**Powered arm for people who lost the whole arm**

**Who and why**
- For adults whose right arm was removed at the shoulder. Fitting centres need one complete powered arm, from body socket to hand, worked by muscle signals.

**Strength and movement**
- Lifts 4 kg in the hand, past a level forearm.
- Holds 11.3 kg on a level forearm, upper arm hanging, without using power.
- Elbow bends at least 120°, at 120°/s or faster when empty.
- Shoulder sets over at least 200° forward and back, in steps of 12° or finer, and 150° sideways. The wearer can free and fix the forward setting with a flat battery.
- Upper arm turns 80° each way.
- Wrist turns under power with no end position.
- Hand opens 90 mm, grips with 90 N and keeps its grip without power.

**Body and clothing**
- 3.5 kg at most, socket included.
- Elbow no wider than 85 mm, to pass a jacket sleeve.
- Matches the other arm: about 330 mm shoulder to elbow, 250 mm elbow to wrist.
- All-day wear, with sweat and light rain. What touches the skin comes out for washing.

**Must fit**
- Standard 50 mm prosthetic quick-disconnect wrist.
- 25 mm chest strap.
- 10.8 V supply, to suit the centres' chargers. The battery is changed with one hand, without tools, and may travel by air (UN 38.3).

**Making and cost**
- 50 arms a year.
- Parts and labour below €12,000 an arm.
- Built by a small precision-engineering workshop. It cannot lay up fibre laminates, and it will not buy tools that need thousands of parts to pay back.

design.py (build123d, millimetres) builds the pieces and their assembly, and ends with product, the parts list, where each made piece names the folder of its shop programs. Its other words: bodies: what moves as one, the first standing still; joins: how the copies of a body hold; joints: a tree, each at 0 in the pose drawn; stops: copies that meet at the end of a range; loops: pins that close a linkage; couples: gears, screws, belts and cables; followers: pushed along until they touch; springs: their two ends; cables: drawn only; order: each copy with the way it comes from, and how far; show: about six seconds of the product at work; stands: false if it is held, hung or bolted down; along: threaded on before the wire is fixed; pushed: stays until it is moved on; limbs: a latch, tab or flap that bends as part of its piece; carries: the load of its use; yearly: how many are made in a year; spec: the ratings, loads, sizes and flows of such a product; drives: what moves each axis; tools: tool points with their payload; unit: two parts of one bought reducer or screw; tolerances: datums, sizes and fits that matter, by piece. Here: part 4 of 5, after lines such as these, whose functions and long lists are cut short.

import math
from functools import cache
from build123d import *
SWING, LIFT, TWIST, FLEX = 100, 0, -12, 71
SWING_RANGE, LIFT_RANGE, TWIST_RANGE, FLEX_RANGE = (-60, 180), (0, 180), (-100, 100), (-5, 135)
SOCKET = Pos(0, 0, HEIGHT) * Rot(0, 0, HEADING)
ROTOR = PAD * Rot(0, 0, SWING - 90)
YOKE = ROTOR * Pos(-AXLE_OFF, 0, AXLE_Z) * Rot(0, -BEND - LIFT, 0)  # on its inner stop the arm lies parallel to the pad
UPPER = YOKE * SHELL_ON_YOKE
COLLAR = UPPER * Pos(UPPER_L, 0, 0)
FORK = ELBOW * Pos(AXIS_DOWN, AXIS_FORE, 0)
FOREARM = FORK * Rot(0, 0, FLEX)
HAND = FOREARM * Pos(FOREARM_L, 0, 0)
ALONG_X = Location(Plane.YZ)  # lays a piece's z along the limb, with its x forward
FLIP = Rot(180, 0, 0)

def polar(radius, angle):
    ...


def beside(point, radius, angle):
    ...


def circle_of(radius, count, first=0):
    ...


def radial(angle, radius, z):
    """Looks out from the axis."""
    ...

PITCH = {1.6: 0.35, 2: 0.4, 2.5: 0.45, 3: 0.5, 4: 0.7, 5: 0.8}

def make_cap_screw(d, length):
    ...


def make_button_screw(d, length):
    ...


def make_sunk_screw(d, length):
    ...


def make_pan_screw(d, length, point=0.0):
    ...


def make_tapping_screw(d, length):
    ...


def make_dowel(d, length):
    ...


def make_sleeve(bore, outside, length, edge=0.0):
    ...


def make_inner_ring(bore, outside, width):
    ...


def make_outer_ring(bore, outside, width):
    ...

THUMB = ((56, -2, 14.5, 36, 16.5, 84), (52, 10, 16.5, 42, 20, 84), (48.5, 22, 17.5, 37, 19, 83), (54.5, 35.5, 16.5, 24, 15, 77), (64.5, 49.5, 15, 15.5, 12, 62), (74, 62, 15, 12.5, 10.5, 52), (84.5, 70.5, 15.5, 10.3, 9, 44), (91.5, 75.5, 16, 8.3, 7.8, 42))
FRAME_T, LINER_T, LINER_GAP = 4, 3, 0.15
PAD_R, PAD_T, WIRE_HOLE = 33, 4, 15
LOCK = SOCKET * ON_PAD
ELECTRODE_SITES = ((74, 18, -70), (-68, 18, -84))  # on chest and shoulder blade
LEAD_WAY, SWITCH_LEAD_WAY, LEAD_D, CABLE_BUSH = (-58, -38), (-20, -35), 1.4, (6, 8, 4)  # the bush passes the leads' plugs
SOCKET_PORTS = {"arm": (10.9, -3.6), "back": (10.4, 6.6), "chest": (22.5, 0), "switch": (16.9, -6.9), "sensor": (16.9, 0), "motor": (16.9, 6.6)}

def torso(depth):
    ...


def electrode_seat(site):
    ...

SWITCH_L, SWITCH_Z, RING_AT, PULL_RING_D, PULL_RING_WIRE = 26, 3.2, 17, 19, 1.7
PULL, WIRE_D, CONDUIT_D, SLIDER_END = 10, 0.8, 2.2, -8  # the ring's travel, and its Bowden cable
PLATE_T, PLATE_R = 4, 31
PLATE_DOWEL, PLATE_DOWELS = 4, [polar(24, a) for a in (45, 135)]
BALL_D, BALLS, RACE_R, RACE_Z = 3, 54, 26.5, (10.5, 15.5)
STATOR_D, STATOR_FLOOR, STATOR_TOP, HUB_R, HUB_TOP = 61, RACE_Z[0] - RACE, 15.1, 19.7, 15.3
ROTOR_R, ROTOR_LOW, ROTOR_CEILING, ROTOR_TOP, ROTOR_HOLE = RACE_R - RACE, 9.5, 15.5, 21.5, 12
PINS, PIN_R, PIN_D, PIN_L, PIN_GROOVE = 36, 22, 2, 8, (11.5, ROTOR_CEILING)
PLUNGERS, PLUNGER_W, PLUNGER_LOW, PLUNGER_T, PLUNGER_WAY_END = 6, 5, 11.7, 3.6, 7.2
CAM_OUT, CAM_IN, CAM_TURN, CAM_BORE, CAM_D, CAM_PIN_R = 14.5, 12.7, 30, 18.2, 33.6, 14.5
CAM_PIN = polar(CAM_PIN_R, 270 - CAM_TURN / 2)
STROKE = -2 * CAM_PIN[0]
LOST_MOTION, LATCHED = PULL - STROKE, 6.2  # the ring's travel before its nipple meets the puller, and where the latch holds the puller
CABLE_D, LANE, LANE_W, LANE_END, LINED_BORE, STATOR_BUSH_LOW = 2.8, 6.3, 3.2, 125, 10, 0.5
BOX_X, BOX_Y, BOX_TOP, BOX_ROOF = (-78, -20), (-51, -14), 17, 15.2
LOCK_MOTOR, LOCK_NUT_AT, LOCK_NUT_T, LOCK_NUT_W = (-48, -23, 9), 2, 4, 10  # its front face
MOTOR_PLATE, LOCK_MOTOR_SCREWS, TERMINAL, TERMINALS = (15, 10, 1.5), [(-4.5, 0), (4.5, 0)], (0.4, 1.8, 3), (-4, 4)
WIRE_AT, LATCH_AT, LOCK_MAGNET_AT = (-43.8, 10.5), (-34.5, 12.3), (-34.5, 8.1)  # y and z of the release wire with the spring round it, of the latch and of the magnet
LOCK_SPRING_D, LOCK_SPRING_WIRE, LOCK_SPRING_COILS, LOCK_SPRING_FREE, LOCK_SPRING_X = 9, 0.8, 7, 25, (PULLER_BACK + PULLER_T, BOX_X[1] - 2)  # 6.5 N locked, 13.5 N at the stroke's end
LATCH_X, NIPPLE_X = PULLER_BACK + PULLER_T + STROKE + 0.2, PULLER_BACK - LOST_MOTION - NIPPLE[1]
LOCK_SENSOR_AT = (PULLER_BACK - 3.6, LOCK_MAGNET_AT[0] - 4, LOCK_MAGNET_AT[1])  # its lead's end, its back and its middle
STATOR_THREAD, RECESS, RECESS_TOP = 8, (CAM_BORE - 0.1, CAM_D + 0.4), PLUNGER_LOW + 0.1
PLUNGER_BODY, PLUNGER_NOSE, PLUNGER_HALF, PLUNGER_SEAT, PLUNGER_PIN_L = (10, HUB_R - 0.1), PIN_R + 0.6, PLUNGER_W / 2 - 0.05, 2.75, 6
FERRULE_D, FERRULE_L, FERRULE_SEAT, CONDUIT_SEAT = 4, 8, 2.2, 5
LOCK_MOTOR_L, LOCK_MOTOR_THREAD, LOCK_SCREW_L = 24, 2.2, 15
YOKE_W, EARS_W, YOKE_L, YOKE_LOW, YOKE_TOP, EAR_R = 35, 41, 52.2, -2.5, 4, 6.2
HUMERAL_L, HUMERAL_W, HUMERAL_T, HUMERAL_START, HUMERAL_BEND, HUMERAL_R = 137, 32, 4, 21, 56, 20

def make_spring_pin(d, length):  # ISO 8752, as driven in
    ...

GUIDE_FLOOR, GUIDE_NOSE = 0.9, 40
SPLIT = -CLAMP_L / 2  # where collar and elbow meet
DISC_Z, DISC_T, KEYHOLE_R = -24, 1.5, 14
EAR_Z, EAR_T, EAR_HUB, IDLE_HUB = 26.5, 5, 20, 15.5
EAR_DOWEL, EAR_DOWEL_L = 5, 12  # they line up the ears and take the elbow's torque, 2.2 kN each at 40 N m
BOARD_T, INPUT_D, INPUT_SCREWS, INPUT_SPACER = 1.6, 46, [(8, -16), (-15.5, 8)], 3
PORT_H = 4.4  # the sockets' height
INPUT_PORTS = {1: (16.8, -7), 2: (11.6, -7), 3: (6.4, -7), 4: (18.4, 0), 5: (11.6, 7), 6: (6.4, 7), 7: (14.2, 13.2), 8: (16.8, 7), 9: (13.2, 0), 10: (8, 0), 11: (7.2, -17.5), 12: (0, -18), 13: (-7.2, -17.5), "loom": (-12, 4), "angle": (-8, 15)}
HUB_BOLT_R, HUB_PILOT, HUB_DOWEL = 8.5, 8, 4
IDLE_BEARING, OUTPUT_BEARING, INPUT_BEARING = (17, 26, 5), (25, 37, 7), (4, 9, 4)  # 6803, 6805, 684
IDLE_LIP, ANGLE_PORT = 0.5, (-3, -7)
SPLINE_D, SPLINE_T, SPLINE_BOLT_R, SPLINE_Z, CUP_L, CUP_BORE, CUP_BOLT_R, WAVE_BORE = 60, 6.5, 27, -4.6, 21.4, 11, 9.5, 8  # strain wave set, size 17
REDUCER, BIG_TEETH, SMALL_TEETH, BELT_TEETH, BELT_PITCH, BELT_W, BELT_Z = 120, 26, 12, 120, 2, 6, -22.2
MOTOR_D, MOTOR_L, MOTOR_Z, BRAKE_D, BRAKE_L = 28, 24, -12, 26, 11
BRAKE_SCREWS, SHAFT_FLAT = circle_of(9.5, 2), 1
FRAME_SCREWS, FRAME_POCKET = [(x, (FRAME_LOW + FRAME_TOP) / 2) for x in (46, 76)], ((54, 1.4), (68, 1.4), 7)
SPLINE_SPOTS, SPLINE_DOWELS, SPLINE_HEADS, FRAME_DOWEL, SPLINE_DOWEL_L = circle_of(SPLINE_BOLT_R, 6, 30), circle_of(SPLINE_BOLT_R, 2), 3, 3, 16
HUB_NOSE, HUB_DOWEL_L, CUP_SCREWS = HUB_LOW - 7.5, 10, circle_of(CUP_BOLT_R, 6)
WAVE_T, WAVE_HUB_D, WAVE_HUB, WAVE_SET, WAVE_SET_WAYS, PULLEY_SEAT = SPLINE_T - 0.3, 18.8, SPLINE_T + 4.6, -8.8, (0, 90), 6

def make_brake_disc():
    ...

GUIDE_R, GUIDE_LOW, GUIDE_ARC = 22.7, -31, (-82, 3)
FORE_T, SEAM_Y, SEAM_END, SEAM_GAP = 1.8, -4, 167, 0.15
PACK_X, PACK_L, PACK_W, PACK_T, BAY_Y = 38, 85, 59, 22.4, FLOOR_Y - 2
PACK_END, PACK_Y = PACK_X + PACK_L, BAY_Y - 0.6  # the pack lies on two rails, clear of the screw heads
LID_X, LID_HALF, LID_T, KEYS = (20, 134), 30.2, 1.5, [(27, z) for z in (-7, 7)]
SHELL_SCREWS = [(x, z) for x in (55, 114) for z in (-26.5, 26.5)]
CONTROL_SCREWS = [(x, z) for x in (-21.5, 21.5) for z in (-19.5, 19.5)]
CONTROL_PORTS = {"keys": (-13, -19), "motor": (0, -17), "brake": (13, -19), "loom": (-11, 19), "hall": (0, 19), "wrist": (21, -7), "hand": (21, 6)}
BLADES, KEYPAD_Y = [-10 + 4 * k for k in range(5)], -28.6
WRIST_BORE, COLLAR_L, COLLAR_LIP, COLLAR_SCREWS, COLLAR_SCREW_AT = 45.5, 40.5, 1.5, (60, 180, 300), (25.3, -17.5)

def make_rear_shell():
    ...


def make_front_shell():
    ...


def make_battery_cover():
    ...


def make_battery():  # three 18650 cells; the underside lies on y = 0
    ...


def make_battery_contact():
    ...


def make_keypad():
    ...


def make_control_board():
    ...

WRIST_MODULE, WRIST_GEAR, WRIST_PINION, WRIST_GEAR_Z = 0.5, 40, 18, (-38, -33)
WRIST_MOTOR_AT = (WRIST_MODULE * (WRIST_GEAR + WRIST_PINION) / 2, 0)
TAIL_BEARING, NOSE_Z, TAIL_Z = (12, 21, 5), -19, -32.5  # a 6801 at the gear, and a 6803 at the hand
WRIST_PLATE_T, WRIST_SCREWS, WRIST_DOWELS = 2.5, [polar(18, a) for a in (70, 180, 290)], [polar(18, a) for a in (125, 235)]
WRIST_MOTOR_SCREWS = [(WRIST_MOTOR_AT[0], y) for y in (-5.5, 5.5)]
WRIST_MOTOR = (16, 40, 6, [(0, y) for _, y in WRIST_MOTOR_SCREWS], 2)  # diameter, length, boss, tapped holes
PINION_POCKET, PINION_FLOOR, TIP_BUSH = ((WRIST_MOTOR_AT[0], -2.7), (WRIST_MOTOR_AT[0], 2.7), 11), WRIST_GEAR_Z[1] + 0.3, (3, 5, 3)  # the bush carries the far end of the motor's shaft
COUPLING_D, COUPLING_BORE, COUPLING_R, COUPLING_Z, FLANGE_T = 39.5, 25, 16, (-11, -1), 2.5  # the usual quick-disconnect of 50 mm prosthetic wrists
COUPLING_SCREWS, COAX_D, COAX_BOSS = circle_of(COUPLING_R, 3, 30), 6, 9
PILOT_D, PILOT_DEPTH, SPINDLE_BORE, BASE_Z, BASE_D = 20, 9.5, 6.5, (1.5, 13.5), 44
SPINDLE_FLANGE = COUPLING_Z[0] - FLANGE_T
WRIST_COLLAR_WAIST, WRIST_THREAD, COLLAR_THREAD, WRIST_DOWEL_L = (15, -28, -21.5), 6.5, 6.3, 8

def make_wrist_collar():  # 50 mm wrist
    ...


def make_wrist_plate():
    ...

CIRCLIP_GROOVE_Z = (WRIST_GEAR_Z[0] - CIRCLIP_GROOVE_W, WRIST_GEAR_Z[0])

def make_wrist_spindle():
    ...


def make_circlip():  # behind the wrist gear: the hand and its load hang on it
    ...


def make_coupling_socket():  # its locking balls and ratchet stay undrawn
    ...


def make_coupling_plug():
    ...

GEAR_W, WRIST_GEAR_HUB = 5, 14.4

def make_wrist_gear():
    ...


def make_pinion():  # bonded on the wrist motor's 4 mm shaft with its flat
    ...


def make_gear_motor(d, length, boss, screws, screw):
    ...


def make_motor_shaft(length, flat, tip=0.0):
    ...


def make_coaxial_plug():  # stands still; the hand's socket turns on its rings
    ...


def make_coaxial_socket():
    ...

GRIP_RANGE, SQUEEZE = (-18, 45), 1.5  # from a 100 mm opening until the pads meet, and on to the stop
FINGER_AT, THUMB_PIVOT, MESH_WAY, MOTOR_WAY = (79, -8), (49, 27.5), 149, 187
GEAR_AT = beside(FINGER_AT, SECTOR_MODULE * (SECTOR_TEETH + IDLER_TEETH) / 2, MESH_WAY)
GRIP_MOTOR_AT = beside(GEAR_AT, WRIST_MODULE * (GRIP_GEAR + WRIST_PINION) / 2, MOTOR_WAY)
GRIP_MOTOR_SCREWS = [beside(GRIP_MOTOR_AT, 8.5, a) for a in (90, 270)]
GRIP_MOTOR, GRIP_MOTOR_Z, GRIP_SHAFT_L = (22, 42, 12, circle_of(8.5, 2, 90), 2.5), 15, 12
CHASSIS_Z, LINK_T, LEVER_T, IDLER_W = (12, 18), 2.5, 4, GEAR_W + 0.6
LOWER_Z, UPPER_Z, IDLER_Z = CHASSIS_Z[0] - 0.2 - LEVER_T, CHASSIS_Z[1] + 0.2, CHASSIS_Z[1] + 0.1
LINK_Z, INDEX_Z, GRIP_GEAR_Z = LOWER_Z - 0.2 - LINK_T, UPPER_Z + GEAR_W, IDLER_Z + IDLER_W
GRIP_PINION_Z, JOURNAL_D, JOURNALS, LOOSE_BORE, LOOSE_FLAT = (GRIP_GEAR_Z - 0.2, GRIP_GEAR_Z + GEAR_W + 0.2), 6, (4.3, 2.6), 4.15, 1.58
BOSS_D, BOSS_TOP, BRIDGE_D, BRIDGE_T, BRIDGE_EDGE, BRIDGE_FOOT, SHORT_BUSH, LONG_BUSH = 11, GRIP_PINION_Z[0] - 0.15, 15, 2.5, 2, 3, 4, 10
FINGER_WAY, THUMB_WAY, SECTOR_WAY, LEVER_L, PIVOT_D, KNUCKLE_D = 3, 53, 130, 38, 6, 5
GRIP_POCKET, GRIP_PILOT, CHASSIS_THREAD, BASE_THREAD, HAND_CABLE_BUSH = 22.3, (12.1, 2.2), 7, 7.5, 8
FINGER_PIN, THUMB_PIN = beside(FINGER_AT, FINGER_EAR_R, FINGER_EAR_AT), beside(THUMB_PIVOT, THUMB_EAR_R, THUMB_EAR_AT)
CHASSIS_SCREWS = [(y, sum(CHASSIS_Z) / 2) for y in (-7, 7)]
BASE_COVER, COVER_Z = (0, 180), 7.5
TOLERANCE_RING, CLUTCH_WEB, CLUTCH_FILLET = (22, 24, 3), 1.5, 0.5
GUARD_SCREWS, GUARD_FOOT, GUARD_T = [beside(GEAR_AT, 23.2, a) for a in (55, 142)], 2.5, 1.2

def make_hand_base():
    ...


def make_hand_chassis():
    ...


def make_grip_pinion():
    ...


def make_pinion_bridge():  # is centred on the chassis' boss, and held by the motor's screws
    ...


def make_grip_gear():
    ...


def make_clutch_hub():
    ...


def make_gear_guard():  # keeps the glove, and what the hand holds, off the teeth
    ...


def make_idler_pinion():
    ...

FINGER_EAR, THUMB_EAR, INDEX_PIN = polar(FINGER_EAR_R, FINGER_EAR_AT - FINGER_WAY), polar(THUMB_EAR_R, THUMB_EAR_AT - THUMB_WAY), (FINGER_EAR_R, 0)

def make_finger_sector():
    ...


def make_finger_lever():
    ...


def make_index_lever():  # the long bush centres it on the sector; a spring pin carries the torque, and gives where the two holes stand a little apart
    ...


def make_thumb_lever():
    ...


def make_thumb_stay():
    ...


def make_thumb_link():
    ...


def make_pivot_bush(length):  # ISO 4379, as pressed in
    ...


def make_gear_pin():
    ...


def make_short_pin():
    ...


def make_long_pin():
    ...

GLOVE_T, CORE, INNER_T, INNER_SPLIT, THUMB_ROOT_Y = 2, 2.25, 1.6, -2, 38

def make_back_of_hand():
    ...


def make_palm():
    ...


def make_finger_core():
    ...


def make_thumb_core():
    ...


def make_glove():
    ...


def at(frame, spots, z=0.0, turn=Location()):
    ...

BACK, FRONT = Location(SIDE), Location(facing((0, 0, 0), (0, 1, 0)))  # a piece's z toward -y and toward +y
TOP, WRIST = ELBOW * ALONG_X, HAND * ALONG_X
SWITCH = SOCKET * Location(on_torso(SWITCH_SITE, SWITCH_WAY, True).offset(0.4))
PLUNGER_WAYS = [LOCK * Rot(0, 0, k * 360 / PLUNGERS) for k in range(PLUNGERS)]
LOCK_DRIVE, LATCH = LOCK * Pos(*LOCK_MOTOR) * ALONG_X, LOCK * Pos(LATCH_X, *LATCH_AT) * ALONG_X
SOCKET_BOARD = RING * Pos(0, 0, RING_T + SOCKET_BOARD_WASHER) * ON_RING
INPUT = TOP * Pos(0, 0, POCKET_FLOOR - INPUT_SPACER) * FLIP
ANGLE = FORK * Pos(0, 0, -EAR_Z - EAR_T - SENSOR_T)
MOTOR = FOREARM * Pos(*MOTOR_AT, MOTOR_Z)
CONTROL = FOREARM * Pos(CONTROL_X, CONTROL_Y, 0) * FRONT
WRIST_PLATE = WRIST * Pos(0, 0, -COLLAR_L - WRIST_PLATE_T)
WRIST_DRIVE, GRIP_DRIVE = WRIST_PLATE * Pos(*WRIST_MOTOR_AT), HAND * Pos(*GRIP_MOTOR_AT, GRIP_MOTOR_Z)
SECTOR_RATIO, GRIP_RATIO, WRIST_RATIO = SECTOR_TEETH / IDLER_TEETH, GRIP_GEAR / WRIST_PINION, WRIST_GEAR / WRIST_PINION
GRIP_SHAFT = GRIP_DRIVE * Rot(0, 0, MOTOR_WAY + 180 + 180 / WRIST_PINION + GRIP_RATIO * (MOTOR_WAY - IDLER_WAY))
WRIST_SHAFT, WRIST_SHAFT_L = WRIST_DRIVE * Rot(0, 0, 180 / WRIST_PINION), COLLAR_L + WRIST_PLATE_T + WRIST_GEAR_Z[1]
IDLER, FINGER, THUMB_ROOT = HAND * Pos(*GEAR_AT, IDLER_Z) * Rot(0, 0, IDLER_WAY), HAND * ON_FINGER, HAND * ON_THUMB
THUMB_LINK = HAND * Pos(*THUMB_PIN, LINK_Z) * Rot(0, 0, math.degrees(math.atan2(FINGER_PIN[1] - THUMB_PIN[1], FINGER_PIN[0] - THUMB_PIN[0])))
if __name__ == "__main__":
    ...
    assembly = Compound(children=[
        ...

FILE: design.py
        MOTOR * Pos(0, 0, MOTOR_L) * make_brake_disc(),  # Brake disc-1
        *[place * make_cap_screw(2, 12) for place in at(MOTOR, BRAKE_SCREWS, MOTOR_L + BRAKE_L - 2.5)],  # Brake screw
        FOREARM * make_rear_shell(),  # Rear shell-1
        FOREARM * make_front_shell(),  # Front shell-1
        *[place * make_sunk_screw(3, 10) for place in at(FOREARM * BACK, FRAME_SCREWS, -BAY_Y)],  # Frame screw
        *[place * make_tapping_screw(2.9, 13) for place in at(FOREARM * BACK, SHELL_SCREWS, 2 - SEAM_Y)],  # Shell screw
        CONTROL * make_control_board(),  # Control board-1
        *[place * make_tapping_screw(2.2, 6.5) for place in at(CONTROL, CONTROL_SCREWS, BOARD_T)],  # Control board screw
        FOREARM * Pos(PACK_END, BAY_Y, 0) * make_battery_contact(),  # Battery contact-1
        FOREARM * Pos(PACK_X, PACK_Y, 0) * make_battery(),  # Battery-1
        FOREARM * Pos(KEYS[0][0], KEYPAD_Y, 0) * BACK * make_keypad(),  # Keypad-1
        FOREARM * make_battery_cover(),  # Battery cover-1
        WRIST * make_wrist_collar(),  # Wrist collar-1
        *[WRIST * Location(radial(angle, *COLLAR_SCREW_AT)) * make_sunk_screw(3, 8) for angle in COLLAR_SCREWS],  # Collar screw
        *[place * make_dowel(FRAME_DOWEL, WRIST_DOWEL_L) for place in at(WRIST_PLATE, WRIST_DOWELS)],  # Wrist dowel
        WRIST * Pos(*WRIST_MOTOR_AT, PINION_FLOOR) * make_sleeve(TIP_BUSH[0] + 0.03, TIP_BUSH[1] + 0.02, TIP_BUSH[2], 0.2),  # Pinion bush-1
        WRIST_PLATE * make_wrist_plate(),  # Wrist plate-1
        *[place * make_pan_screw(2.5, 8) for place in at(WRIST_PLATE, WRIST_SCREWS, 0, FLIP)],  # Wrist plate screw
        WRIST_DRIVE * make_gear_motor(*WRIST_MOTOR),  # Wrist motor-1
        WRIST_SHAFT * make_motor_shaft(WRIST_SHAFT_L, GEAR_W, TIP_BUSH[2]),  # Wrist motor shaft-1
        *[place * make_pan_screw(2, 6) for place in at(WRIST, WRIST_MOTOR_SCREWS, -COLLAR_L)],  # Wrist motor screw
        WRIST_SHAFT * Pos(0, 0, WRIST_SHAFT_L - GEAR_W) * make_pinion(),  # Pinion-1
        WRIST * Pos(0, 0, WRIST_GEAR_Z[0]) * make_wrist_gear(),  # Wrist gear-1
        WRIST * make_wrist_spindle(),  # Wrist spindle-1
        WRIST * Pos(0, 0, CIRCLIP_GROOVE_Z[0]) * make_circlip(),  # Wrist circlip-1
        WRIST * Pos(0, 0, NOSE_Z) * make_inner_ring(*IDLE_BEARING),  # Wrist bearing inner-1
        WRIST * Pos(0, 0, NOSE_Z) * make_outer_ring(*IDLE_BEARING),  # Wrist bearing outer-1
        WRIST * Pos(0, 0, TAIL_Z) * make_inner_ring(*TAIL_BEARING),  # Tail bearing inner-1
        WRIST * Pos(0, 0, TAIL_Z) * make_outer_ring(*TAIL_BEARING),  # Tail bearing outer-1
        WRIST * Pos(0, 0, COUPLING_Z[0]) * make_coupling_socket(),  # Coupling socket-1
        WRIST * make_coupling_plug(),  # Coupling plug-1
        *[place * make_sunk_screw(3, 8) for z in (SPINDLE_FLANGE, COUPLING_Z[1]) for place in at(WRIST, COUPLING_SCREWS, z, FLIP)],  # Coupling screw
        WRIST_PLATE * make_coaxial_plug(),  # Coaxial plug-1
        WRIST * make_coaxial_socket(),  # Coaxial socket-1
        WRIST * make_hand_base(),  # Hand base-1
        WRIST * Pos(0, 0, PILOT_DEPTH) * make_sleeve(6, HAND_CABLE_BUSH, BASE_Z[1] - PILOT_DEPTH),  # Hand cable bush-1
        HAND * make_hand_chassis(),  # Hand chassis-1
        *[place * make_cap_screw(3, 10) for place in at(WRIST, CHASSIS_SCREWS, BASE_Z[1] - 4, FLIP)],  # Chassis screw
        FINGER * Pos(0, 0, LOWER_Z + 0.2) * make_dowel(PIVOT_D, 20),  # Finger pivot-1
        THUMB_ROOT * Pos(0, 0, LOWER_Z + 0.2) * make_dowel(PIVOT_D, 14),  # Thumb pivot-1
        GRIP_DRIVE * make_gear_motor(*GRIP_MOTOR),  # Grip motor-1
        GRIP_SHAFT * make_motor_shaft(GRIP_SHAFT_L, 8.5),  # Grip motor shaft-1
        *[place * make_cap_screw(2.5, 10) for place in at(HAND, GRIP_MOTOR_SCREWS, CHASSIS_Z[1] + BRIDGE_FOOT)],  # Grip motor screw
        GRIP_SHAFT * Pos(0, 0, GRIP_PINION_Z[0] - GRIP_MOTOR_Z) * make_grip_pinion(),  # Grip pinion-1
        HAND * Pos(*GRIP_MOTOR_AT) * make_pinion_bridge(),  # Pinion bridge-1
        IDLER * make_idler_pinion(),  # Idler pinion-1
        IDLER * Pos(0, 0, IDLER_W) * make_grip_gear(),  # Grip gear-1
        IDLER * Pos(0, 0, IDLER_W + CLUTCH_WEB + 0.05) * make_clutch_hub(),  # Clutch hub-1
        IDLER * Pos(0, 0, IDLER_W + CLUTCH_WEB + CLUTCH_FILLET) * make_sleeve(TOLERANCE_RING[0] - 0.04, TOLERANCE_RING[1] + 0.04, TOLERANCE_RING[2]),  # Tolerance ring-1
        HAND * make_gear_guard(),  # Gear guard-1
        *[place * make_pan_screw(2.5, 8) for place in at(HAND, GUARD_SCREWS, CHASSIS_Z[1] + GUARD_FOOT)],  # Guard screw
        HAND * Pos(*GEAR_AT) * make_gear_pin(),  # Gear pin-1
        HAND * Pos(*FINGER_AT, UPPER_Z) * Rot(0, 0, SECTOR_WAY) * make_finger_sector(),  # Finger sector-1
        FINGER * Pos(0, 0, LOWER_Z) * make_finger_lever(),  # Finger lever-1
        FINGER * Pos(0, 0, INDEX_Z) * make_index_lever(),  # Index lever-1
        FINGER * Pos(*INDEX_PIN, INDEX_Z - LEVER_T) * make_spring_pin(KNUCKLE_D, 2 * LEVER_T),  # Index pin-1
        THUMB_ROOT * Pos(0, 0, LOWER_Z) * make_thumb_lever(),  # Thumb lever-1
        THUMB_ROOT * Pos(0, 0, UPPER_Z) * make_thumb_stay(),  # Thumb stay-1
        *[frame * Pos(0, 0, z) * make_pivot_bush(SHORT_BUSH) for frame, z in ((FINGER, LOWER_Z), (THUMB_ROOT, LOWER_Z), (THUMB_ROOT, UPPER_Z), (HAND * Pos(*GRIP_MOTOR_AT), BOSS_TOP - SHORT_BUSH))],  # Short bush
        *[frame * Pos(0, 0, z) * make_pivot_bush(LONG_BUSH) for frame, z in ((FINGER, UPPER_Z), (IDLER, 0.3))],  # Long bush
        THUMB_LINK * make_thumb_link(),  # Thumb link-1
        HAND * Pos(*THUMB_PIN, LINK_Z - 0.1) * make_short_pin(),  # Short pin-1
        HAND * Pos(*FINGER_PIN, LINK_Z - 0.1) * make_long_pin(),  # Long pin-1
        HAND * make_finger_core(),  # Finger core-1
        HAND * make_thumb_core(),  # Thumb core-1
        HAND * make_back_of_hand(),  # Back of hand-1
        HAND * make_palm(),  # Palm-1
        *[WRIST * Location(radial(angle, BASE_D / 2 + 1.5, COVER_Z)) * make_button_screw(3, 8) for angle in BASE_COVER],  # Inner hand screw
        HAND * make_glove(),  # Glove-1
    ])


# ---------------------------------------------------------------- Product
X, Y, Z, XN, YN, ZN = (1, 0, 0), (0, 1, 0), (0, 0, 1), (-1, 0, 0), (0, -1, 0), (0, 0, -1)
CARBON, MATT, SKIN = "#303033 paint", "#1b1b1d plastic", "#d9ab8c plastic"
ANODISED, BARE, STEEL, BLACK, BRIGHT = "#26272a anodised aluminium", "aluminium", "steel", "blackened steel", "stainless steel"
AL6061, AL7075, AL5052, SS303, SS304, SS420, ALLOY = "aluminium 6061-T6", "aluminium 7075-T6", "aluminium 5052-H32", "stainless steel 303", "stainless steel 304", "stainless steel 420", "alloy steel 42CrMo4"
CASE = "case-hardening steel 16MnCr5"


def spot(frame, *point):
    return list((frame * Pos(*point)).position)


def way(frame, direction):
    return list(Vector(spot(frame, *direction)) - frame.position)


def copies(name, last, first=1):
    return [f"{name}-{k}" for k in range(first, last + 1)]


def ones(*names):
    return [f"{name}-1" for name in names]


def made(name, material, finish, **more):
    return {name: {"folder": name.lower().replace(" ", "_"), "material": material, "finish": finish, **more}}


def bought(what, *names, **more):
    return {name: {"bought": what, **more} for name in names}


def dowel(d, length, *names):
    return bought(f"hardened dowel pin {d} m6 x {length}, stainless steel C1, ISO 8734", *names, finish=STEEL, material=SS420)


def thread(male, d, pitch, start, end):
    return {"male": male, "d": d, "pitch": pitch, "from": list(start), "to": list(end)}


def tapped_in(d, spots, mouth, floor):
    return [thread(False, d, PITCH[d], (*p, mouth), (*p, floor)) for p in spots]


def hinge(name, on, moves, frame, axis=Z, limits=None, stands=0, **more):
    return {"name": name, "type": "hinge", "on": on, "moves": moves, "at": spot(frame, 0, 0, 0), "axis": way(frame, axis), **({"range": [v - stands for v in limits]} if limits else {}), **more}


def slide(name, moves, frame, axis, travel, on="socket", **more):
    return {"name": name, "type": "slide", "on": on, "moves": moves, "at": spot(frame, 0, 0, 0), "axis": way(frame, axis), "range": [0, travel], **more}


def put(names, frame=None, direction=Z, travel=30, **more):
    names = [n if n[0] == "@" or n[-1].isdigit() else f"{n}-1" for n in ([names] if isinstance(names, str) else names)]
    return {"put": names, **({"from": way(frame, direction), "travel": travel} if frame else {}), **more}


def group(name, *steps):
    return {"group": name, "steps": list(steps)}


def cable(d, cores, finish, *stations):
    """Stations are (body, frame, point) or (body, frame, point, heading)."""
    points = [Vector(spot(s[1], *s[2])) for s in stations]
    legs = [(b - a).normalized() for a, b in zip(points, points[1:])]
    ways = [Vector(way(s[1], s[3])) if len(s) > 3 else a + b for s, a, b in zip(stations, legs[:1] + legs, legs + legs[-1:])]
    return {"d": d, "cores": cores, "finish": finish, "through": [[s[0], list(p), list(w.normalized())] for s, p, w in zip(stations, points, ways)]}


KEYHOLES = {1: 330, 2: 0, 3: 30, 4: 300, 11: 60}  # where each port's tail passes the strain relief disc
COIL_X, COIL_Z, COIL_R, COIL_PITCH, COIL_TURNS = 118, 10, 8.8, 10, 4
TAILS = ("upper arm", UPPER, (COIL_X + COIL_TURNS * COIL_PITCH + 12, -10, COIL_Z + COIL_R), X)


def in_groove(site, share):
    x, y, _ = electrode_seat(site).origin * share
    return "socket", SOCKET, tuple(torso(FRAME_T - 0.9).find_intersection_points(Axis((x, y, 0), ZN))[0][0])


def on_board(*point):
    return "socket", SOCKET_BOARD, point


def to_socket_port(name, angle):
    """Arrives from that side of the socket board, and bends down into a port."""
    (u, v), top = SOCKET_PORTS[name], BOARD_T + PORT_H
    return [(*on_board(*beside((u, v), 4.4, angle), top + 4.4), (*polar(-1, angle), 0)), (*on_board(u, v, top), ZN)]


def arm_cable():
    """From the socket board through the shoulder's centre and the yoke's guide. A retractile coil in the upper arm pays out 30 mm for abduction, draws it back and takes the swing's twist."""
    (u, v), lie = SOCKET_PORTS["arm"], YOKE_LOW + GUIDE_FLOOR + CABLE_D / 2 + 0.1
    return [(*on_board(u - 3.4, v, BOARD_T + 1.5), XN), (*on_board(-1.5, v + 1, -6), ZN), ("rotor", ROTOR, (-1.5, 2.4, ROTOR_CEILING - 2)), ("rotor", ROTOR, (-1, 3, ROTOR_TOP - 1.5)),
            ("upper arm", YOKE, (HUMERAL_START - 3.5, LANE - 0.2, lie - 0.9), (*polar(1, 8)[:1], 0.1, 0.5)), *(("upper arm", YOKE, (x, LANE, lie), X) for x in (HUMERAL_START + 2, YOKE_L)),
            *(("upper arm", UPPER, (x, LANE, COIL_Z + COIL_R - 1), X) for x in (14, 70)), ("upper arm", UPPER, (COIL_X - 12, 10, COIL_Z + COIL_R), X),
            *(("upper arm", UPPER, (COIL_X + k * COIL_PITCH / 8, *beside((0, COIL_Z), COIL_R, 90 + 45 * k)), (COIL_PITCH / math.tau, *polar(COIL_R, 180 + 45 * k))) for k in range(8 * COIL_TURNS + 1)), TAILS]


def tail(port):
    """From the cable's end through a keyhole to a port of the input board; its loop takes the twist."""
    (u, v), keyhole, collar = INPUT_PORTS[port], KEYHOLES[port], COLLAR * ALONG_X
    return [TAILS, ("upper arm", collar, (*polar(KEYHOLE_R, keyhole), DISC_Z - 4), Z), ("upper arm", collar, (*polar(KEYHOLE_R, keyhole), DISC_Z + 1), Z),
            *(("upper arm", collar, (*polar(r, keyhole - a), z)) for r, a, z in ((15, 50, -12), (11, 130, -16), (12, 222, -21))), ("elbow", INPUT, (u, v, BOARD_T + PORT_H), ZN)]


def under_the_plate(end, side=0.0):
    """Along a groove of the pad and down its centre hole."""
    groove = LOCK * Rot(0, 0, math.degrees(math.atan2(end[1], end[0])))
    return [*(("socket", groove, (r, side, -1), XN) for r in (PAD_R + 5, 8.6)), ("socket", groove, (4.2, 1.2 * side, -5.5), ZN)]


def from_the_box(side):
    return [("socket", LOCK, (LEAD_WAY[0] - side / 2, LEAD_WAY[1] + side, PLATE_T / 2), ZN), ("socket", LOCK, (0.93 * LEAD_WAY[0] - side / 2, 0.93 * LEAD_WAY[1] + side, -2.8), (-LEAD_WAY[0], -LEAD_WAY[1], 0)), *under_the_plate(LEAD_WAY, -side)]


def to_port(name, height):
    return "forearm", CONTROL, (*CONTROL_PORTS[name], BOARD_T + height), ZN


def fore(*point):
    return "forearm", FOREARM, point


def fork(*point):
    return "elbow", FORK, point


def wound(link, radius, z, angles, turn=1):
    """Stations on an arc about the elbow's axis."""
    return [(*link(*polar(radius, a), z), (*polar(turn, a + 90), 0)) for a in angles]


PLUNGER_NAMES = [f"plunger {k + 1}" for k in range(PLUNGERS)]
UNLOCKED = {"puller": STROKE, **dict.fromkeys(PLUNGER_NAMES, CAM_OUT - CAM_IN)}
ELBOW_RATIO = REDUCER * BIG_TEETH / SMALL_TEETH
STRAIN_WAVE = "strain wave reducer, cup component set size 17, 120:1, 24 N m"  # without a break; 54 N m again and again, 86 N m at most
LOCK_GEAR_MOTOR = "N20 high-power gear motor 12 V 450 rpm with M3 lead screw shaft, 0.098 N m and 0.75 A at stall"
PULL_SWITCH = "pull switch for prostheses with return spring and Bowden cable, 10 mm travel, makes at 1.5 mm, 3.3 V"
PUSH_LATCH = "miniature push-push latch with heart cam, 7.5 mm travel, holds 30 N at 6.2 mm"
ELBOW_MOTOR = "brushless motor 28 x 24 with Hall sensors, 10.8 V, 6000 rpm without load, 0.08 N m at 4.8 A"
BRAKE = "spring-applied brake 26 x 11, 10.8 V 1.5 W, 0.18 N m"
WRIST_GEAR_MOTOR = "coreless planetary gear motor 16 x 40 with roller back-stop, 10.8 V, 52 rpm without load, 0.55 N m at 0.5 A"
GRIP_GEAR_MOTOR = "coreless planetary gear motor 22 x 42 with roller back-stop and plug, 10.8 V, 120 rpm without load, 1 N m at 1.5 A"
COUPLING = "quick-disconnect coupling for prosthetic wrists, with ball lock and a ratchet that slips at 2.2 N m"
COAXIAL = "coaxial plug and socket for prosthetic wrists, turning, 4 rings, 2 A"
LOOM_Z, LOOM_IN, LOOM_OUT, LOOM_LOOP = -28, IDLE_HUB + 0.4, GUIDE_R - 0.4, -35
CONDUIT = [*(("socket", LOCK, (BOX_X[1] - FERRULE_SEAT + FERRULE_L - d, *WIRE_AT), X) for d in (CONDUIT_SEAT, 0)), ("socket", LOCK, (-6.2, -50.3, 4.8), (-0.1, -0.75, -0.65)), *(("socket", SWITCH, (d - SWITCH_L / 2, 0, SWITCH_Z), X) for d in (0, 3))]
CAP_THREAD = (STATOR_D, 1, (0, 0, STATOR_THREAD), (0, 0, STATOR_TOP - 2))

product = {
    "name": "Powered arm prosthesis for shoulder disarticulation",
    "yearly": 50,
    "pieces": {
        **made("Socket frame", "PA12", CARBON), **made("Liner", "silicone", "#1f7a30 plastic"), **made("Mounting ring", AL5052, BARE),
        **made("Shoulder plate", AL7075, ANODISED), **made("Shoulder stator", AL7075, ANODISED, threads=[thread(True, *CAP_THREAD)]),
        **made("Cap ring", AL7075, ANODISED, threads=[thread(False, *CAP_THREAD)]), **made("Shoulder rotor", AL7075, ANODISED),
        **made("Race shim", SS304, STEEL), **made("Plunger", SS420, STEEL), **made("Cam ring", "phosphor bronze", "bronze"), **made("Puller", SS304, STEEL),
        **made("Lock nut", "brass C360", "brass"), **made("Lock spring", SS304, STEEL), **made("Actuator box", "PA12", "#3b3c40 plastic"), **made("Motor plate", SS304, STEEL),
        **made("Stator bush", "PA12", MATT), **made("Rotor bush", "PA12", MATT), **made("Cable guide", "PA12", MATT), **made("Socket board", "FR4", "green plastic"),
        **made("Friction bush", "phosphor bronze", "bronze"), **made("Axle", SS420, STEEL), **made("Yoke", AL7075, ANODISED), **made("Humeral plate", AL7075, ANODISED),
        **made("Upper arm shell", "PA12", CARBON), **made("Lamination collar", AL7075, ANODISED), **made("Strain relief disc", "PA12", "#e8dfd0 plastic"), **made("Front clamp", AL7075, ANODISED), **made("Rear clamp", AL7075, ANODISED),
        **made("Elbow top", AL7075, ANODISED), **made("Drive ear", AL7075, BARE), **made("Idle ear", AL7075, BARE),
        **made("Outer elbow cover", "PA12", MATT), **made("Inner elbow cover", "PA12", MATT),
        **made("Output hub", AL7075, BARE), **made("Cup ring", SS304, STEEL), **made("Gear housing", AL7075, BARE), **made("Input shaft", SS303, STEEL), **made("Input shim", SS304, STEEL), **made("Seal sleeve", SS303, STEEL),

        **made("Forearm frame", AL7075, BARE), **made("Trunnion", AL7075, BARE), **made("Loom guide", "PA12", "#e8dfd0 plastic"),
        **made("Rear shell", "PA12", MATT), **made("Front shell", "PA12", MATT), **made("Battery cover", "PA12", MATT),
        **made("Input board", "FR4", "green plastic"), **made("Angle board", "FR4", "green plastic"), **made("Control board", "FR4", "green plastic"),
        **made("Wrist collar", AL6061, BARE), **made("Wrist plate", AL5052, BARE), **made("Wrist spindle", SS303, STEEL), **made("Wrist gear", "phosphor bronze", "bronze"), **made("Pinion", ALLOY, BLACK),
        **made("Hand base", AL6061, BARE), **made("Hand chassis", AL7075, BARE), **made("Pinion bridge", "phosphor bronze", "bronze"), **made("Clutch hub", ALLOY, BLACK),
        **made("Grip pinion", CASE, BLACK), **made("Grip gear", CASE, BLACK), **made("Idler pinion", CASE, BLACK), **made("Finger sector", CASE, BLACK),
        **made("Thumb link", "phosphor bronze", "bronze"), **made("Finger lever", SS304, STEEL), **made("Index lever", SS304, STEEL), **made("Thumb lever", SS304, STEEL), **made("Thumb stay", SS304, STEEL),
        **made("Gear pin", ALLOY, BLACK), **made("Short pin", ALLOY, BLACK), **made("Long pin", ALLOY, BLACK),
        **made("Finger core", "PA12", "#e8dfd0 plastic"), **made("Thumb core", "PA12", "#e8dfd0 plastic"), **made("Back of hand", "PA12", "#e8dfd0 plastic"), **made("Palm", "PA12", "#e8dfd0 plastic"),
        **made("Gear guard", "PA12", "#e8dfd0 plastic"), **made("Glove", "silicone", SKIN),
        **bought("myoelectric skin electrode with amplifier, 27 x 18, 3.3 V 1 mA", "Electrode", finish="grey plastic", grams=5),
        **bought(PULL_SWITCH, "Pull switch", finish="black plastic", grams=3), **bought(PULL_SWITCH, "Pull slider", finish=STEEL, grams=1),
        **bought("Bowden cable ferrule 4 x 8, nickel-plated brass", "Ferrule", finish="chrome", material="brass C360"),
        **bought("Bowden wire nipple 5 x 4, brass", "Nipple", finish="brass", material="brass C360"),
        **bought(PUSH_LATCH, "Latch case", finish="black plastic", grams=0.6), **bought(PUSH_LATCH, "Latch slider", finish="white plastic", grams=0.2),
        **bought("linear Hall sensor, 170 mT either way, flat case 4 x 3 x 1.5 with lead and plug, 3.3 V 4 mA", "Lock sensor", finish="black plastic", grams=0.2),
        **bought("split ring 19 mm, stainless steel", "Pull ring", finish="chrome", material=SS304, grams=1),
        **bought("ball 3 mm G100, hardened stainless steel", "Ball", finish=STEEL, material=SS420), **bought("ISO2338 2x4", "Cam pin"), **bought("MAGNET 4x10", "Lock magnet"),
        **bought("diametrically magnetised disc magnet 6 x 1.5, neodymium N42, nickel-plated", "Angle magnet", finish="chrome", grams=0.3),  # the angle sensor reads poles that lie side by side
        **bought("round spacer M4 x 5, bore 4.3, outside 10, aluminium", "Mounting sleeve", finish=BARE, material=AL6061),
        **bought("conical spring washer DIN 6796 4, stainless steel", "Friction washer", finish=BRIGHT, material="stainless spring steel 301"),
        **dowel(PIN_D, PIN_L, "Lock pin"), **dowel(PIN_D, PLUNGER_PIN_L, "Plunger pin"), **dowel(PLATE_DOWEL, 8, "Plate dowel"), **dowel(PIVOT_D, 20, "Finger pivot"), **dowel(PIVOT_D, 14, "Thumb pivot"),
        **dowel(EAR_DOWEL, EAR_DOWEL_L, "Ear dowel"), **dowel(HUB_DOWEL, HUB_DOWEL_L, "Hub dowel"), **dowel(FRAME_DOWEL, SPLINE_DOWEL_L, "Spline dowel"), **dowel(FRAME_DOWEL, WRIST_DOWEL_L, "Trunnion dowel", "Wrist dowel"),
        **bought("slotted spring pin ISO 8752 2.5 x 12, spring steel", "Axle pin", finish=STEEL, material="spring steel"),
        **bought("slotted spring pin ISO 8752 5 x 8, spring steel", "Index pin", finish=STEEL, material="spring steel"),
        **bought("shaft circlip DIN 471 12 x 1, groove 11.5 x 1.1", "Wrist circlip", finish=BLACK, material="spring steel", grams=0.5),
        **bought(LOCK_GEAR_MOTOR, "Lock motor", finish=STEEL, grams=9, threads=tapped_in(1.6, LOCK_MOTOR_SCREWS, 0, -LOCK_MOTOR_THREAD)),
        **bought(LOCK_GEAR_MOTOR, "Lock screw", finish=STEEL, grams=1, threads=[thread(True, 3, PITCH[3], (0, 0, 1), (0, 0, LOCK_SCREW_L))]),
        **bought(STRAIN_WAVE, "Circular spline", finish=STEEL, grams=65), **bought(STRAIN_WAVE, "Flexspline", finish=STEEL, grams=30),
        **bought(STRAIN_WAVE, "Wave generator", finish=STEEL, grams=55, threads=[thread(False, 3, PITCH[3], (*polar(WAVE_HUB_D / 2, a), WAVE_SET), (*polar(WAVE_BORE / 2, a), WAVE_SET)) for a in WAVE_SET_WAYS]),
        **bought("radial shaft seal G 20 x 26 x 4, NBR", "Input seal", finish="black rubber", material="rubber NBR"),
        **bought(ELBOW_MOTOR, "Elbow motor", finish="black plastic", grams=52, threads=tapped_in(2.5, circle_of(9.5, 4, 45), 0, 5) + tapped_in(2, BRAKE_SCREWS, MOTOR_L, MOTOR_L - 5)),
        **bought(ELBOW_MOTOR, "Elbow rotor", finish=STEEL, grams=16), **bought(BRAKE, "Brake coil", finish=STEEL, grams=31), **bought(BRAKE, "Brake disc", finish="brown plastic", grams=2),
        **bought(f"timing pulley round-tooth 2 mm, {BIG_TEETH} teeth, 6 wide, without flanges, press-fit bore 6", "Large pulley", finish=BARE, material=AL6061, grams=3),
        **bought(f"timing pulley round-tooth 2 mm, {SMALL_TEETH} teeth, 6 wide, D bore 3", "Small pulley", finish=BARE, material=AL6061, grams=1),
        **bought(f"timing belt round-tooth 2 mm, 6 wide, endless, {BELT_TEETH * BELT_PITCH} long, {BELT_TEETH} teeth", "Belt", finish="black rubber", material="rubber", grams=2),
        **bought("BEARING 6805", "Output bearing inner", "Output bearing outer"), **bought("BEARING 684", "Input bearing inner", "Input bearing outer"),
        **bought("BEARING 6803", "Idle bearing inner", "Idle bearing outer", "Wrist bearing inner", "Wrist bearing outer"), **bought("BEARING 6801", "Tail bearing inner", "Tail bearing outer"),
        **bought("smart lithium-ion battery pack 10.8 V 3000 mAh, three 18650 cells with protection and thermistor", "Battery", finish="black plastic", grams=170),
        **bought("five-blade battery connector, 4 mm pitch, 7 A", "Battery contact", finish="black plastic", grams=4),
        **bought("sealed keypad with latching power button 24 V 50 mA and indicator LED", "Keypad", finish="grey plastic", grams=2),
        **bought(WRIST_GEAR_MOTOR, "Wrist motor", finish=STEEL, grams=38, threads=tapped_in(2, WRIST_MOTOR[3], 0, -5)), **bought(WRIST_GEAR_MOTOR, "Wrist motor shaft", finish=STEEL, grams=2),
        **bought(GRIP_GEAR_MOTOR, "Grip motor", finish=STEEL, grams=78, threads=tapped_in(2.5, GRIP_MOTOR[3], 0, -5)), **bought(GRIP_GEAR_MOTOR, "Grip motor shaft", finish=STEEL, grams=2),
        **bought(COUPLING, "Coupling socket", finish=STEEL, grams=32, threads=tapped_in(3, COUPLING_SCREWS, 0, 7)), **bought(COUPLING, "Coupling plug", finish=STEEL, grams=22),
        **bought(COAXIAL, "Coaxial plug", finish="black plastic", grams=5), **bought(COAXIAL, "Coaxial socket", finish="brass", grams=2),
        **bought("tolerance ring 22 x 24 x 3, stainless spring steel, slips at 5 N m", "Tolerance ring", finish=STEEL, material="stainless spring steel 301", grams=0.5),
        **bought("solid bronze bush 3 x 5 x 3, ISO 4379", "Pinion bush", finish="bronze", material="phosphor bronze"),
        **bought("solid bronze bush 6 x 8 x 4, ISO 4379", "Short bush", finish="bronze", material="phosphor bronze"), **bought("solid bronze bush 6 x 8 x 10, ISO 4379", "Long bush", finish="bronze", material="phosphor bronze"),
        **bought("cable bush 6 x 8 x 4, nylon", "Plate cable bush", "Hand cable bush", finish="white plastic", material="PA6"),
        **bought("round spacer M2.5 x 3, bore 2.7, outside 5, nylon", "Board spacer", finish="white plastic", material="PA6"), **bought("NYLON M2.5", "Socket board washer"),
        # Every metric screw and the cap ring go in with medium threadlocker, the friction and clamp screws with a nylon patch.
        **bought("ISO10642 M4x16", "Mounting screw"), **bought("ISO10642 M5x14", "Ear screw"), **bought("ISO10642 M3x10", "Frame screw"), **bought("ISO10642 M3x8", "Collar screw", "Coupling screw"),
        **bought("ISO7380 M2.5x6", "Motor screw"), **bought("ISO4762 M2.5x10", "Grip motor screw"),
        **bought("ISO7380 M3x16", "Box screw", finish=BRIGHT), **bought("ISO7380 M3x6", "Box lug screw", finish=BRIGHT), **bought("ISO7380 M3x10", "Yoke screw", finish=BRIGHT), **bought("ISO7380 M3x8", "Inner hand screw"), **bought("ISO7380 M4x12", "Hub screw"),
        **bought("ISO4762 M4x14", "Friction screw", finish=BRIGHT), **bought("ISO4762 M3x12", "Clamp screw", "Cup screw"), **bought("ISO4762 M3x10", "Trunnion screw", "Chassis screw"),
        **bought("ISO4762 M3x14", "Spline screw"), **bought("ISO4762 M2x12", "Brake screw"), **bought("ISO4762 M1.6x3", "Lock motor screw"), **bought("ISO7045 M2.5x5", "Socket board screw"),
        **bought("ISO7045 M2.5x10", "Input board screw"), **bought("ISO7045 M2.5x8", "Wrist plate screw", "Guard screw"), **bought("ISO7045 M2x5", "Angle board screw"), **bought("ISO7045 M2x6", "Wrist motor screw"),
        **bought("ISO4026 M3x5", "Wave set screw"),
        **bought("TAPPING 2.9x13", "Shell screw"), **bought("TAPPING 2.2x6.5", "Control board screw"),
    },
    "bodies": {
        "socket": ones("Socket frame"),
        "lock screw": ones("Lock screw"), "lock nut": ones("Lock nut"), "puller": ones("Puller", "Lock magnet", "Latch slider"), "nipple": ones("Nipple"), "pull ring": ones("Pull slider", "Pull ring"), "cam": ones("Cam ring", "Cam pin"),
        **{name: [f"Plunger-{k}", f"Plunger pin-{k}"] for k, name in enumerate(PLUNGER_NAMES, 1)},
        "rotor": ones("Shoulder rotor", "Rotor bush", "Friction screw", "Friction washer") + copies("Lock pin", PINS),
        "upper arm": ones("Yoke", "Axle", "Friction bush", "Humeral plate", "Cable guide", "Upper arm shell", "Lamination collar", "Strain relief disc") + copies("Axle pin", 2) + copies("Yoke screw", 6),
        "elbow": ones("Elbow top", "Front clamp", "Rear clamp", "Input board", "Drive ear", "Idle ear", "Angle board", "Outer elbow cover", "Inner elbow cover", "Output hub", "Flexspline", "Cup ring",
                      "Output bearing inner", "Idle bearing outer", "Input bearing outer", "Input shim")
        + [n for name, count in (("Clamp screw", 2), ("Board spacer", 2), ("Input board screw", 2), ("Ear screw", 2), ("Ear dowel", 4), ("Angle board screw", 2), ("Hub screw", 4), ("Hub dowel", 2), ("Cup screw", 6)) for n in copies(name, count)],
        "forearm": ones("Forearm frame", "Gear housing", "Circular spline", "Input seal", "Trunnion", "Loom guide", "Output bearing outer", "Idle bearing inner", "Angle magnet", "Elbow motor", "Brake coil", "Belt", "Rear shell", "Front shell", "Control board",
                        "Battery contact", "Battery", "Keypad", "Battery cover", "Wrist collar", "Wrist bearing outer", "Tail bearing outer", "Pinion bush", "Wrist plate", "Wrist motor", "Coaxial plug") + ["Input bearing outer-2"]
        + [n for name, count in (("Spline screw", 6), ("Spline dowel", 2), ("Trunnion screw", 4), ("Trunnion dowel", 2), ("Motor screw", 4), ("Brake screw", 2), ("Frame screw", 2), ("Shell screw", 4), ("Control board screw", 4),
                                 ("Collar screw", 3), ("Wrist dowel", 2), ("Wrist plate screw", 3), ("Wrist motor screw", 2)) for n in copies(name, count)],
        "elbow input": ones("Input shaft", "Wave generator", "Seal sleeve", "Large pulley") + copies("Wave set screw", 2) + copies("Input bearing inner", 2),
        "elbow rotor": ones("Elbow rotor", "Small pulley", "Brake disc"),
        "wrist pinion": ones("Wrist motor shaft", "Pinion"),
        "spindle": ones("Wrist spindle", "Wrist gear", "Wrist circlip", "Wrist bearing inner", "Tail bearing inner", "Coupling socket") + copies("Coupling screw", 3),
        "hand": ones("Hand base", "Coupling plug", "Coaxial socket", "Hand cable bush", "Hand chassis", "Grip motor", "Pinion bridge", "Gear pin", "Gear guard", "Finger pivot", "Thumb pivot", "Back of hand", "Palm", "Glove") + ["Short bush-4"] + copies("Coupling screw", 6, 4)
        + [n for name in ("Chassis screw", "Grip motor screw", "Guard screw", "Inner hand screw") for n in copies(name, 2)],
        "grip pinion": ones("Grip motor shaft", "Grip pinion"), "idler": ones("Idler pinion", "Clutch hub", "Tolerance ring", "Grip gear") + ["Long bush-2"], "thumb link": ones("Thumb link"),
        "fingers": ones("Finger sector", "Finger lever", "Index lever", "Index pin", "Long pin", "Finger core", "Short bush", "Long bush"),
        "thumb": ones("Thumb lever", "Thumb stay", "Thumb core", "Short pin") + copies("Short bush", 3, 2),
    },
    "joins": [
        *([n, "Socket frame-1", "glue"] for n in ("Pull switch-1", *copies("Electrode", 2))), ["Liner-1", "Socket frame-1", "snap"], ["Pull ring-1", "Pull slider-1", "linked"],
        *([n, "Socket frame-1", "glue"] for n in copies("Mounting sleeve", 4)), *([n, "Actuator box-1", "glue"] for n in ones("Lock sensor", "Latch case", "Ferrule")), ["Lock magnet-1", "Puller-1", "glue"],
        ["Stator bush-1", "Shoulder stator-1", "glue"], ["Rotor bush-1", "Shoulder rotor-1", "glue"], ["Cable guide-1", "Humeral plate-1", "glue"],
        ["Plate cable bush-1", "Shoulder plate-1", "glue"], ["Hand cable bush-1", "Hand base-1", "glue"], *([n, "Shoulder plate-1", "press"] for n in copies("Plate dowel", 2)), ["Cam pin-1", "Cam ring-1", "press"],
        *([f"Plunger pin-{k}", f"Plunger-{k}", "glue"] for k in range(1, PLUNGERS + 1)), *([n, "Shoulder rotor-1", "press"] for n in copies("Lock pin", PINS)),
        ["Friction bush-1", "Axle-1", "press"], *([n, other, "press"] for n in copies("Axle pin", 2) for other in ones("Yoke", "Axle")),
        ["Humeral plate-1", "Upper arm shell-1", "glue"], ["Lamination collar-1", "Upper arm shell-1", "glue"], ["Strain relief disc-1", "Lamination collar-1", "glue"],
        ["Front clamp-1", "Elbow top-1", "clamp"], ["Rear clamp-1", "Elbow top-1", "clamp"], ["Flexspline-1", "Output hub-1", "glue"],  # retaining compound under the screws
        ["Output bearing inner-1", "Output hub-1", "press"], ["Output bearing outer-1", "Gear housing-1", "press"], ["Idle bearing inner-1", "Trunnion-1", "press"], ["Idle bearing outer-1", "Idle ear-1", "press"],
        *([n, seat, "press"] for name, count, seat in (("Ear dowel", 4, "Elbow top-1"), ("Hub dowel", 2, "Output hub-1"), ("Spline dowel", 2, "Gear housing-1"), ("Trunnion dowel", 2, "Forearm frame-1"), ("Wrist dowel", 2, "Wrist collar-1")) for n in copies(name, count)),
        *([n, "Input shaft-1", "press"] for n in ("Large pulley-1", *copies("Input bearing inner", 2))), ["Seal sleeve-1", "Wave generator-1", "glue"], ["Input seal-1", "Forearm frame-1", "press"], ["Loom guide-1", "Trunnion-1", "glue"],
        ["Small pulley-1", "Elbow rotor-1", "glue"], ["Brake disc-1", "Elbow rotor-1", "press"], ["Angle magnet-1", "Trunnion-1", "glue"],
        ["Battery contact-1", "Control board-1", "solder"], ["Keypad-1", "Rear shell-1", "glue"], ["Battery cover-1", "Rear shell-1", "snap"], ["Inner elbow cover-1", "Outer elbow cover-1", "snap"],
        ["Coaxial plug-1", "Wrist plate-1", "glue"], ["Coaxial socket-1", "Coupling plug-1", "glue"], ["Wrist bearing outer-1", "Wrist collar-1", "glue"],
        *([n, "Wrist collar-1", "press"] for n in ones("Tail bearing outer", "Pinion bush")), *([n, "Wrist spindle-1", "press"] for n in ones("Wrist gear", "Wrist bearing inner", "Tail bearing inner")),
        ["Pinion-1", "Wrist motor shaft-1", "glue"], *([n, "Hand chassis-1", "press"] for n in (*ones("Gear pin", "Finger pivot", "Thumb pivot"), "Short bush-4")),
        *([n, "Idler pinion-1", "press"] for n in ("Clutch hub-1", "Long bush-2")), *(["Tolerance ring-1", n, "press"] for n in ones("Clutch hub", "Grip gear")),
        *([pin, n, "press"] for pin in ones("Long bush", "Index pin") for n in ones("Finger sector", "Index lever")),
        *([bush, n, "press"] for bush, n in zip(copies("Short bush", 3), ones("Finger lever", "Thumb lever", "Thumb stay"))),
        ["Short pin-1", "Thumb lever-1", "press"], *(["Long pin-1", n, "press"] for n in ones("Finger sector", "Finger lever")),
        *(["Finger core-1", n, "glue"] for n in ones("Finger lever", "Index lever")), *(["Thumb core-1", n, "glue"] for n in ones("Thumb lever", "Thumb stay")),
    ],
    "joints": [
        # Nut and nipple only push the puller; the latch keeps it where they leave it, and the spring takes it home when the plungers find their gaps
        slide("lock", "lock nut", LOCK_DRIVE * Pos(0, 0, LOCK_NUT_AT + 2), Z, STROKE, after=UNLOCKED), hinge("lock screw", "socket", "lock screw", LOCK_DRIVE),
        slide("pull ring", "pull ring", SWITCH * Pos(0, 0, SWITCH_Z), X, PULL, after=UNLOCKED), slide("nipple", "nipple", LOCK * Pos(NIPPLE_X + 2, *WIRE_AT), X, PULL),
        slide("puller", "puller", LOCK * Pos(-15, CAM_PIN[1], PLATE_T - 1), X, STROKE, holds_by=ones("Latch case", "Latch slider")),
        hinge("cam", "socket", "cam", LOCK * Pos(0, 0, PLATE_T + 4), Z, (0, CAM_TURN)),
        *(slide(name, name, place * Pos(CAM_OUT, 0, PLUNGER_LOW + 2), XN, CAM_OUT - CAM_IN) for name, place in zip(PLUNGER_NAMES, PLUNGER_WAYS)),
        hinge("swing", "socket", "rotor", ROTOR * Pos(0, 0, sum(RACE_Z) / 2), Z, SWING_RANGE, SWING, after={**UNLOCKED, "puller": LATCHED}, holds_by=["Plunger-1", "Lock pin-7"]),
        hinge("abduction", "rotor", "upper arm", YOKE, YN, LIFT_RANGE, LIFT, holds_by=["Shoulder rotor-1", "Friction bush-1"]),
        hinge("twist", "upper arm", "elbow", TOP * Pos(0, 0, SPLIT), Z, TWIST_RANGE, TWIST, holds_by=["Front clamp-1", "Lamination collar-1"]),
        hinge("elbow", "elbow", "forearm", FORK, Z, FLEX_RANGE, FLEX),
        hinge("elbow input", "forearm", "elbow input", FOREARM), hinge("elbow rotor", "forearm", "elbow rotor", MOTOR),
        hinge("wrist", "forearm", "spindle", WRIST * Pos(0, 0, NOSE_Z)), hinge("wrist pinion", "forearm", "wrist pinion", WRIST_DRIVE),
        hinge("wrist ratchet", "spindle", "hand", WRIST * Pos(0, 0, sum(COUPLING_Z) / 2), holds_by=ones("Coupling socket", "Coupling plug")),  # slips before the gears are overloaded
        hinge("grip", "hand", "fingers", FINGER * Pos(0, 0, 2), Z, GRIP_RANGE, flexes="Glove-1"),  # it turns on its pivot, and the glove only bends with it
        hinge("idler", "hand", "idler", IDLER * Pos(0, 0, 4)), hinge("grip pinion", "hand", "grip pinion", GRIP_DRIVE),
        hinge("thumb", "hand", "thumb", THUMB_ROOT * Pos(0, 0, LOWER_Z + 2)), hinge("thumb link", "fingers", "thumb link", HAND * Pos(*FINGER_PIN, LINK_Z + 1)),
    ],
    "stops": [
        *({"joint": "swing", "at": v - SWING, "between": ones("Shoulder rotor", "Shoulder stator")} for v in SWING_RANGE),
        {"joint": "abduction", "at": LIFT_RANGE[0] - LIFT, "between": ones("Humeral plate", "Shoulder rotor")}, {"joint": "abduction", "at": LIFT_RANGE[1] - LIFT, "between": ones("Yoke", "Shoulder rotor")},
        *({"joint": "twist", "at": v - TWIST, "between": ones("Elbow top", "Lamination collar")} for v in TWIST_RANGE),
    ],
    "loops": [
        {"between": ["puller", "cam"], "type": "slot", "at": spot(LOCK, *CAM_PIN, PLATE_T - 1), "axis": way(LOCK, Z), "along": way(LOCK, Y)},
        {"between": ["thumb link", "thumb"], "at": spot(HAND, *THUMB_PIN, LINK_Z + 1), "axis": way(HAND, Z)},
        {"between": ["glove thumb", "thumb"], "type": "slot", "at": spot(HAND, *THUMB[-3][:3]), "axis": way(HAND, Z), "along": way(THUMB_ROOT, X)},
    ],
    "followers": [{"joint": name, "between": [f"Plunger pin-{k}", "Cam ring-1"], "pushed": True} for k, name in enumerate(PLUNGER_NAMES, 1)],
    "springs": [{"copy": "Lock spring-1", "from": ["puller", spot(LOCK, LOCK_SPRING_X[0], *WIRE_AT)], "to": ["socket", spot(LOCK, LOCK_SPRING_X[1], *WIRE_AT)]}],
    "couples": [
        {"follows": "lock screw", "drive": "lock", "ratio": -360 / PITCH[3], "between": ones("Lock screw", "Lock nut")},
        {"follows": "nipple", "drive": "pull ring", "ratio": 1, "cable": True},
        {"follows": "elbow input", "drive": "elbow", "ratio": REDUCER, "between": ones("Wave generator", "Flexspline"), "unit": True},
        {"follows": "elbow rotor", "drive": "elbow input", "between": ones("Small pulley", "Large pulley"), "belt": "Belt-1"},
        {"follows": "wrist pinion", "drive": "wrist", "ratio": -WRIST_RATIO, "between": ones("Pinion", "Wrist gear")},
        {"follows": "idler", "drive": "grip", "ratio": -SECTOR_RATIO, "between": ones("Idler pinion", "Finger sector")},
        {"follows": "grip pinion", "drive": "idler", "ratio": -GRIP_RATIO, "between": ones("Grip pinion", "Grip gear")},
    ],
    "limbs": [{"name": "glove thumb", "of": "Glove-1", "box": [[12, THUMB_ROOT_Y - 7, -10], [110, 95, 45]], "at": spot(THUMB_ROOT, 0, 0, 15), "axis": way(HAND, ZN), "range": [-17, 27]}],  # the glove stretches
    "drives": [
        {"joint": "lock", "by": ones("Lock motor", "Lock screw"), "rated": 65, "peak": 170, "speed": 3.4},  # at the bridge's limit of 0.5 A; the screw locks itself
        {"joint": "elbow", "by": ones("Elbow motor", "Elbow rotor"), "rated": 14, "peak": 18, "speed": round(6000 * 6 / ELBOW_RATIO), "brake": True},  # the brake slips at 72 N m, before the reducer is harmed
        {"joint": "wrist", "by": ones("Wrist motor", "Wrist motor shaft"), "rated": 1.1, "peak": 1.8, "speed": 140},  # the back-stop holds it without power
        {"joint": "grip", "by": ones("Grip motor", "Grip motor shaft"), "rated": 3.5, "peak": 9.7, "speed": round(120 * 6 / SECTOR_RATIO / GRIP_RATIO)},  # 100 N and 105 mm/s at the pads; the back-stop keeps the grip
    ],
    "tools": [{"on": "Hand chassis-1", "at": spot(HAND, 90, 25, 0), "payload_kg": 4}],
    # Supply: the pack's 10.8 V passes a 7 A fuse and the main switch Q8 on the control board. Buck converters on control and input board each make 3.3 V (0.1 A); the angle board takes it from the input board.
    # Keypad: the latching power button holds Q8 on. It is the stop button too: it cuts every drive and board without the controller's help, and the brake shuts.
    # Elbow motor: 4.8 A from the three half bridges Q2 to Q7; its Hall sensors have a lead of their own. A shunt and a comparator turn the gate drivers off at 6.2 A in the winding, which is 18 N m.
    # Elbow brake: 0.15 A through Q1 and a 0.5 A fuse; it shuts without power, and nothing can latch it open.
    # Wrist motor: 0.5 A from bridge U4, which limits it to 0.85 A. Grip motor: 0.6 A from bridge U5 through the coaxial plug, limited to 1.5 A. The two take turns.
    # The flat loom takes 10.8 V (0.6 A, behind a 1 A fuse) and the serial link across the elbow to the input board.
    # Input board: electrodes on ports 1 and 2, pull switch on port 3, lock sensor (analogue) on port 4, lock motor (bridge U3, limited to 0.5 A) on port 11, and the elbow's angle board.
    # The arm's cable takes these five ports in eight cores (3.3 V, ground, four signals, two for the motor) to the socket board, where each lead has its own plug; the electrodes are plugged at their ends too.
    # The lock's motor makes one stroke, out and home, when the switch has been pulled and let go without the sensor seeing the puller move.
    "cables": [
        cable(LEAD_D, 3, "grey rubber", *(in_groove(ELECTRODE_SITES[0], share) for share in (0.967, 0.93, 0.88, 0.81, 0.72, 0.62, 0.5, 0.38)), on_board(-18, -4, 1), on_board(-6, -11, 3), on_board(12, -14, 8), *to_socket_port("chest", 250)),
        cable(LEAD_D, 3, "grey rubber", *(in_groove(ELECTRODE_SITES[1], share) for share in (0.967, 0.92, 0.84, 0.72, 0.55, 0.43)), *to_socket_port("back", 60)),
        cable(LEAD_D, 2, "black rubber", ("socket", LOCK_DRIVE, (TERMINALS[0], 0, -LOCK_MOTOR_L - 2), XN), ("socket", LOCK, (-66, -35, 9.5)), *from_the_box(-0.8), *to_socket_port("motor", 200)),
        cable(LEAD_D, 3, "grey rubber", ("socket", LOCK * Pos(*LOCK_SENSOR_AT), (0, 0.75, 0), XN), ("socket", LOCK * Pos(*LOCK_SENSOR_AT), (-8, 0.75, 0), XN), *from_the_box(0.8), *to_socket_port("sensor", 200)),
        cable(LEAD_D, 2, "black rubber", ("socket", SWITCH, (-SWITCH_L / 2, 2.4, 2), XN), ("socket", SOCKET, (40, -32, -8)), *under_the_plate(SWITCH_LEAD_WAY), on_board(3.4, -6.8, 4.2), *to_socket_port("switch", 190)),
        cable(CABLE_D, 8, "black rubber", *arm_cable()), *(cable(LEAD_D, 2 if port in (3, 11) else 3, "grey rubber", *tail(port)) for port in KEYHOLES),
        cable(WIRE_D, 1, STEEL, ("nipple", LOCK, (NIPPLE_X + 1, *WIRE_AT), X), *CONDUIT, ("pull ring", SWITCH, (SLIDER_END, 0, SWITCH_Z), X)), cable(CONDUIT_D, 1, "black rubber", *CONDUIT),
        cable(1, 4, "grey rubber", ("elbow", ANGLE, (*ANGLE_PORT, -1.5), YN), fork(-6, -15.5, -33.4), fork(-12.5, -19.6, -30), fork(-20, -22, -25.5), fork(-30, -25, -17), ("elbow", INPUT, (-18.5, 9, -16), Z), ("elbow", INPUT, (-18.5, 9, 7), Z),
              ("elbow", INPUT, (*INPUT_PORTS["angle"], BOARD_T + PORT_H), ZN)),
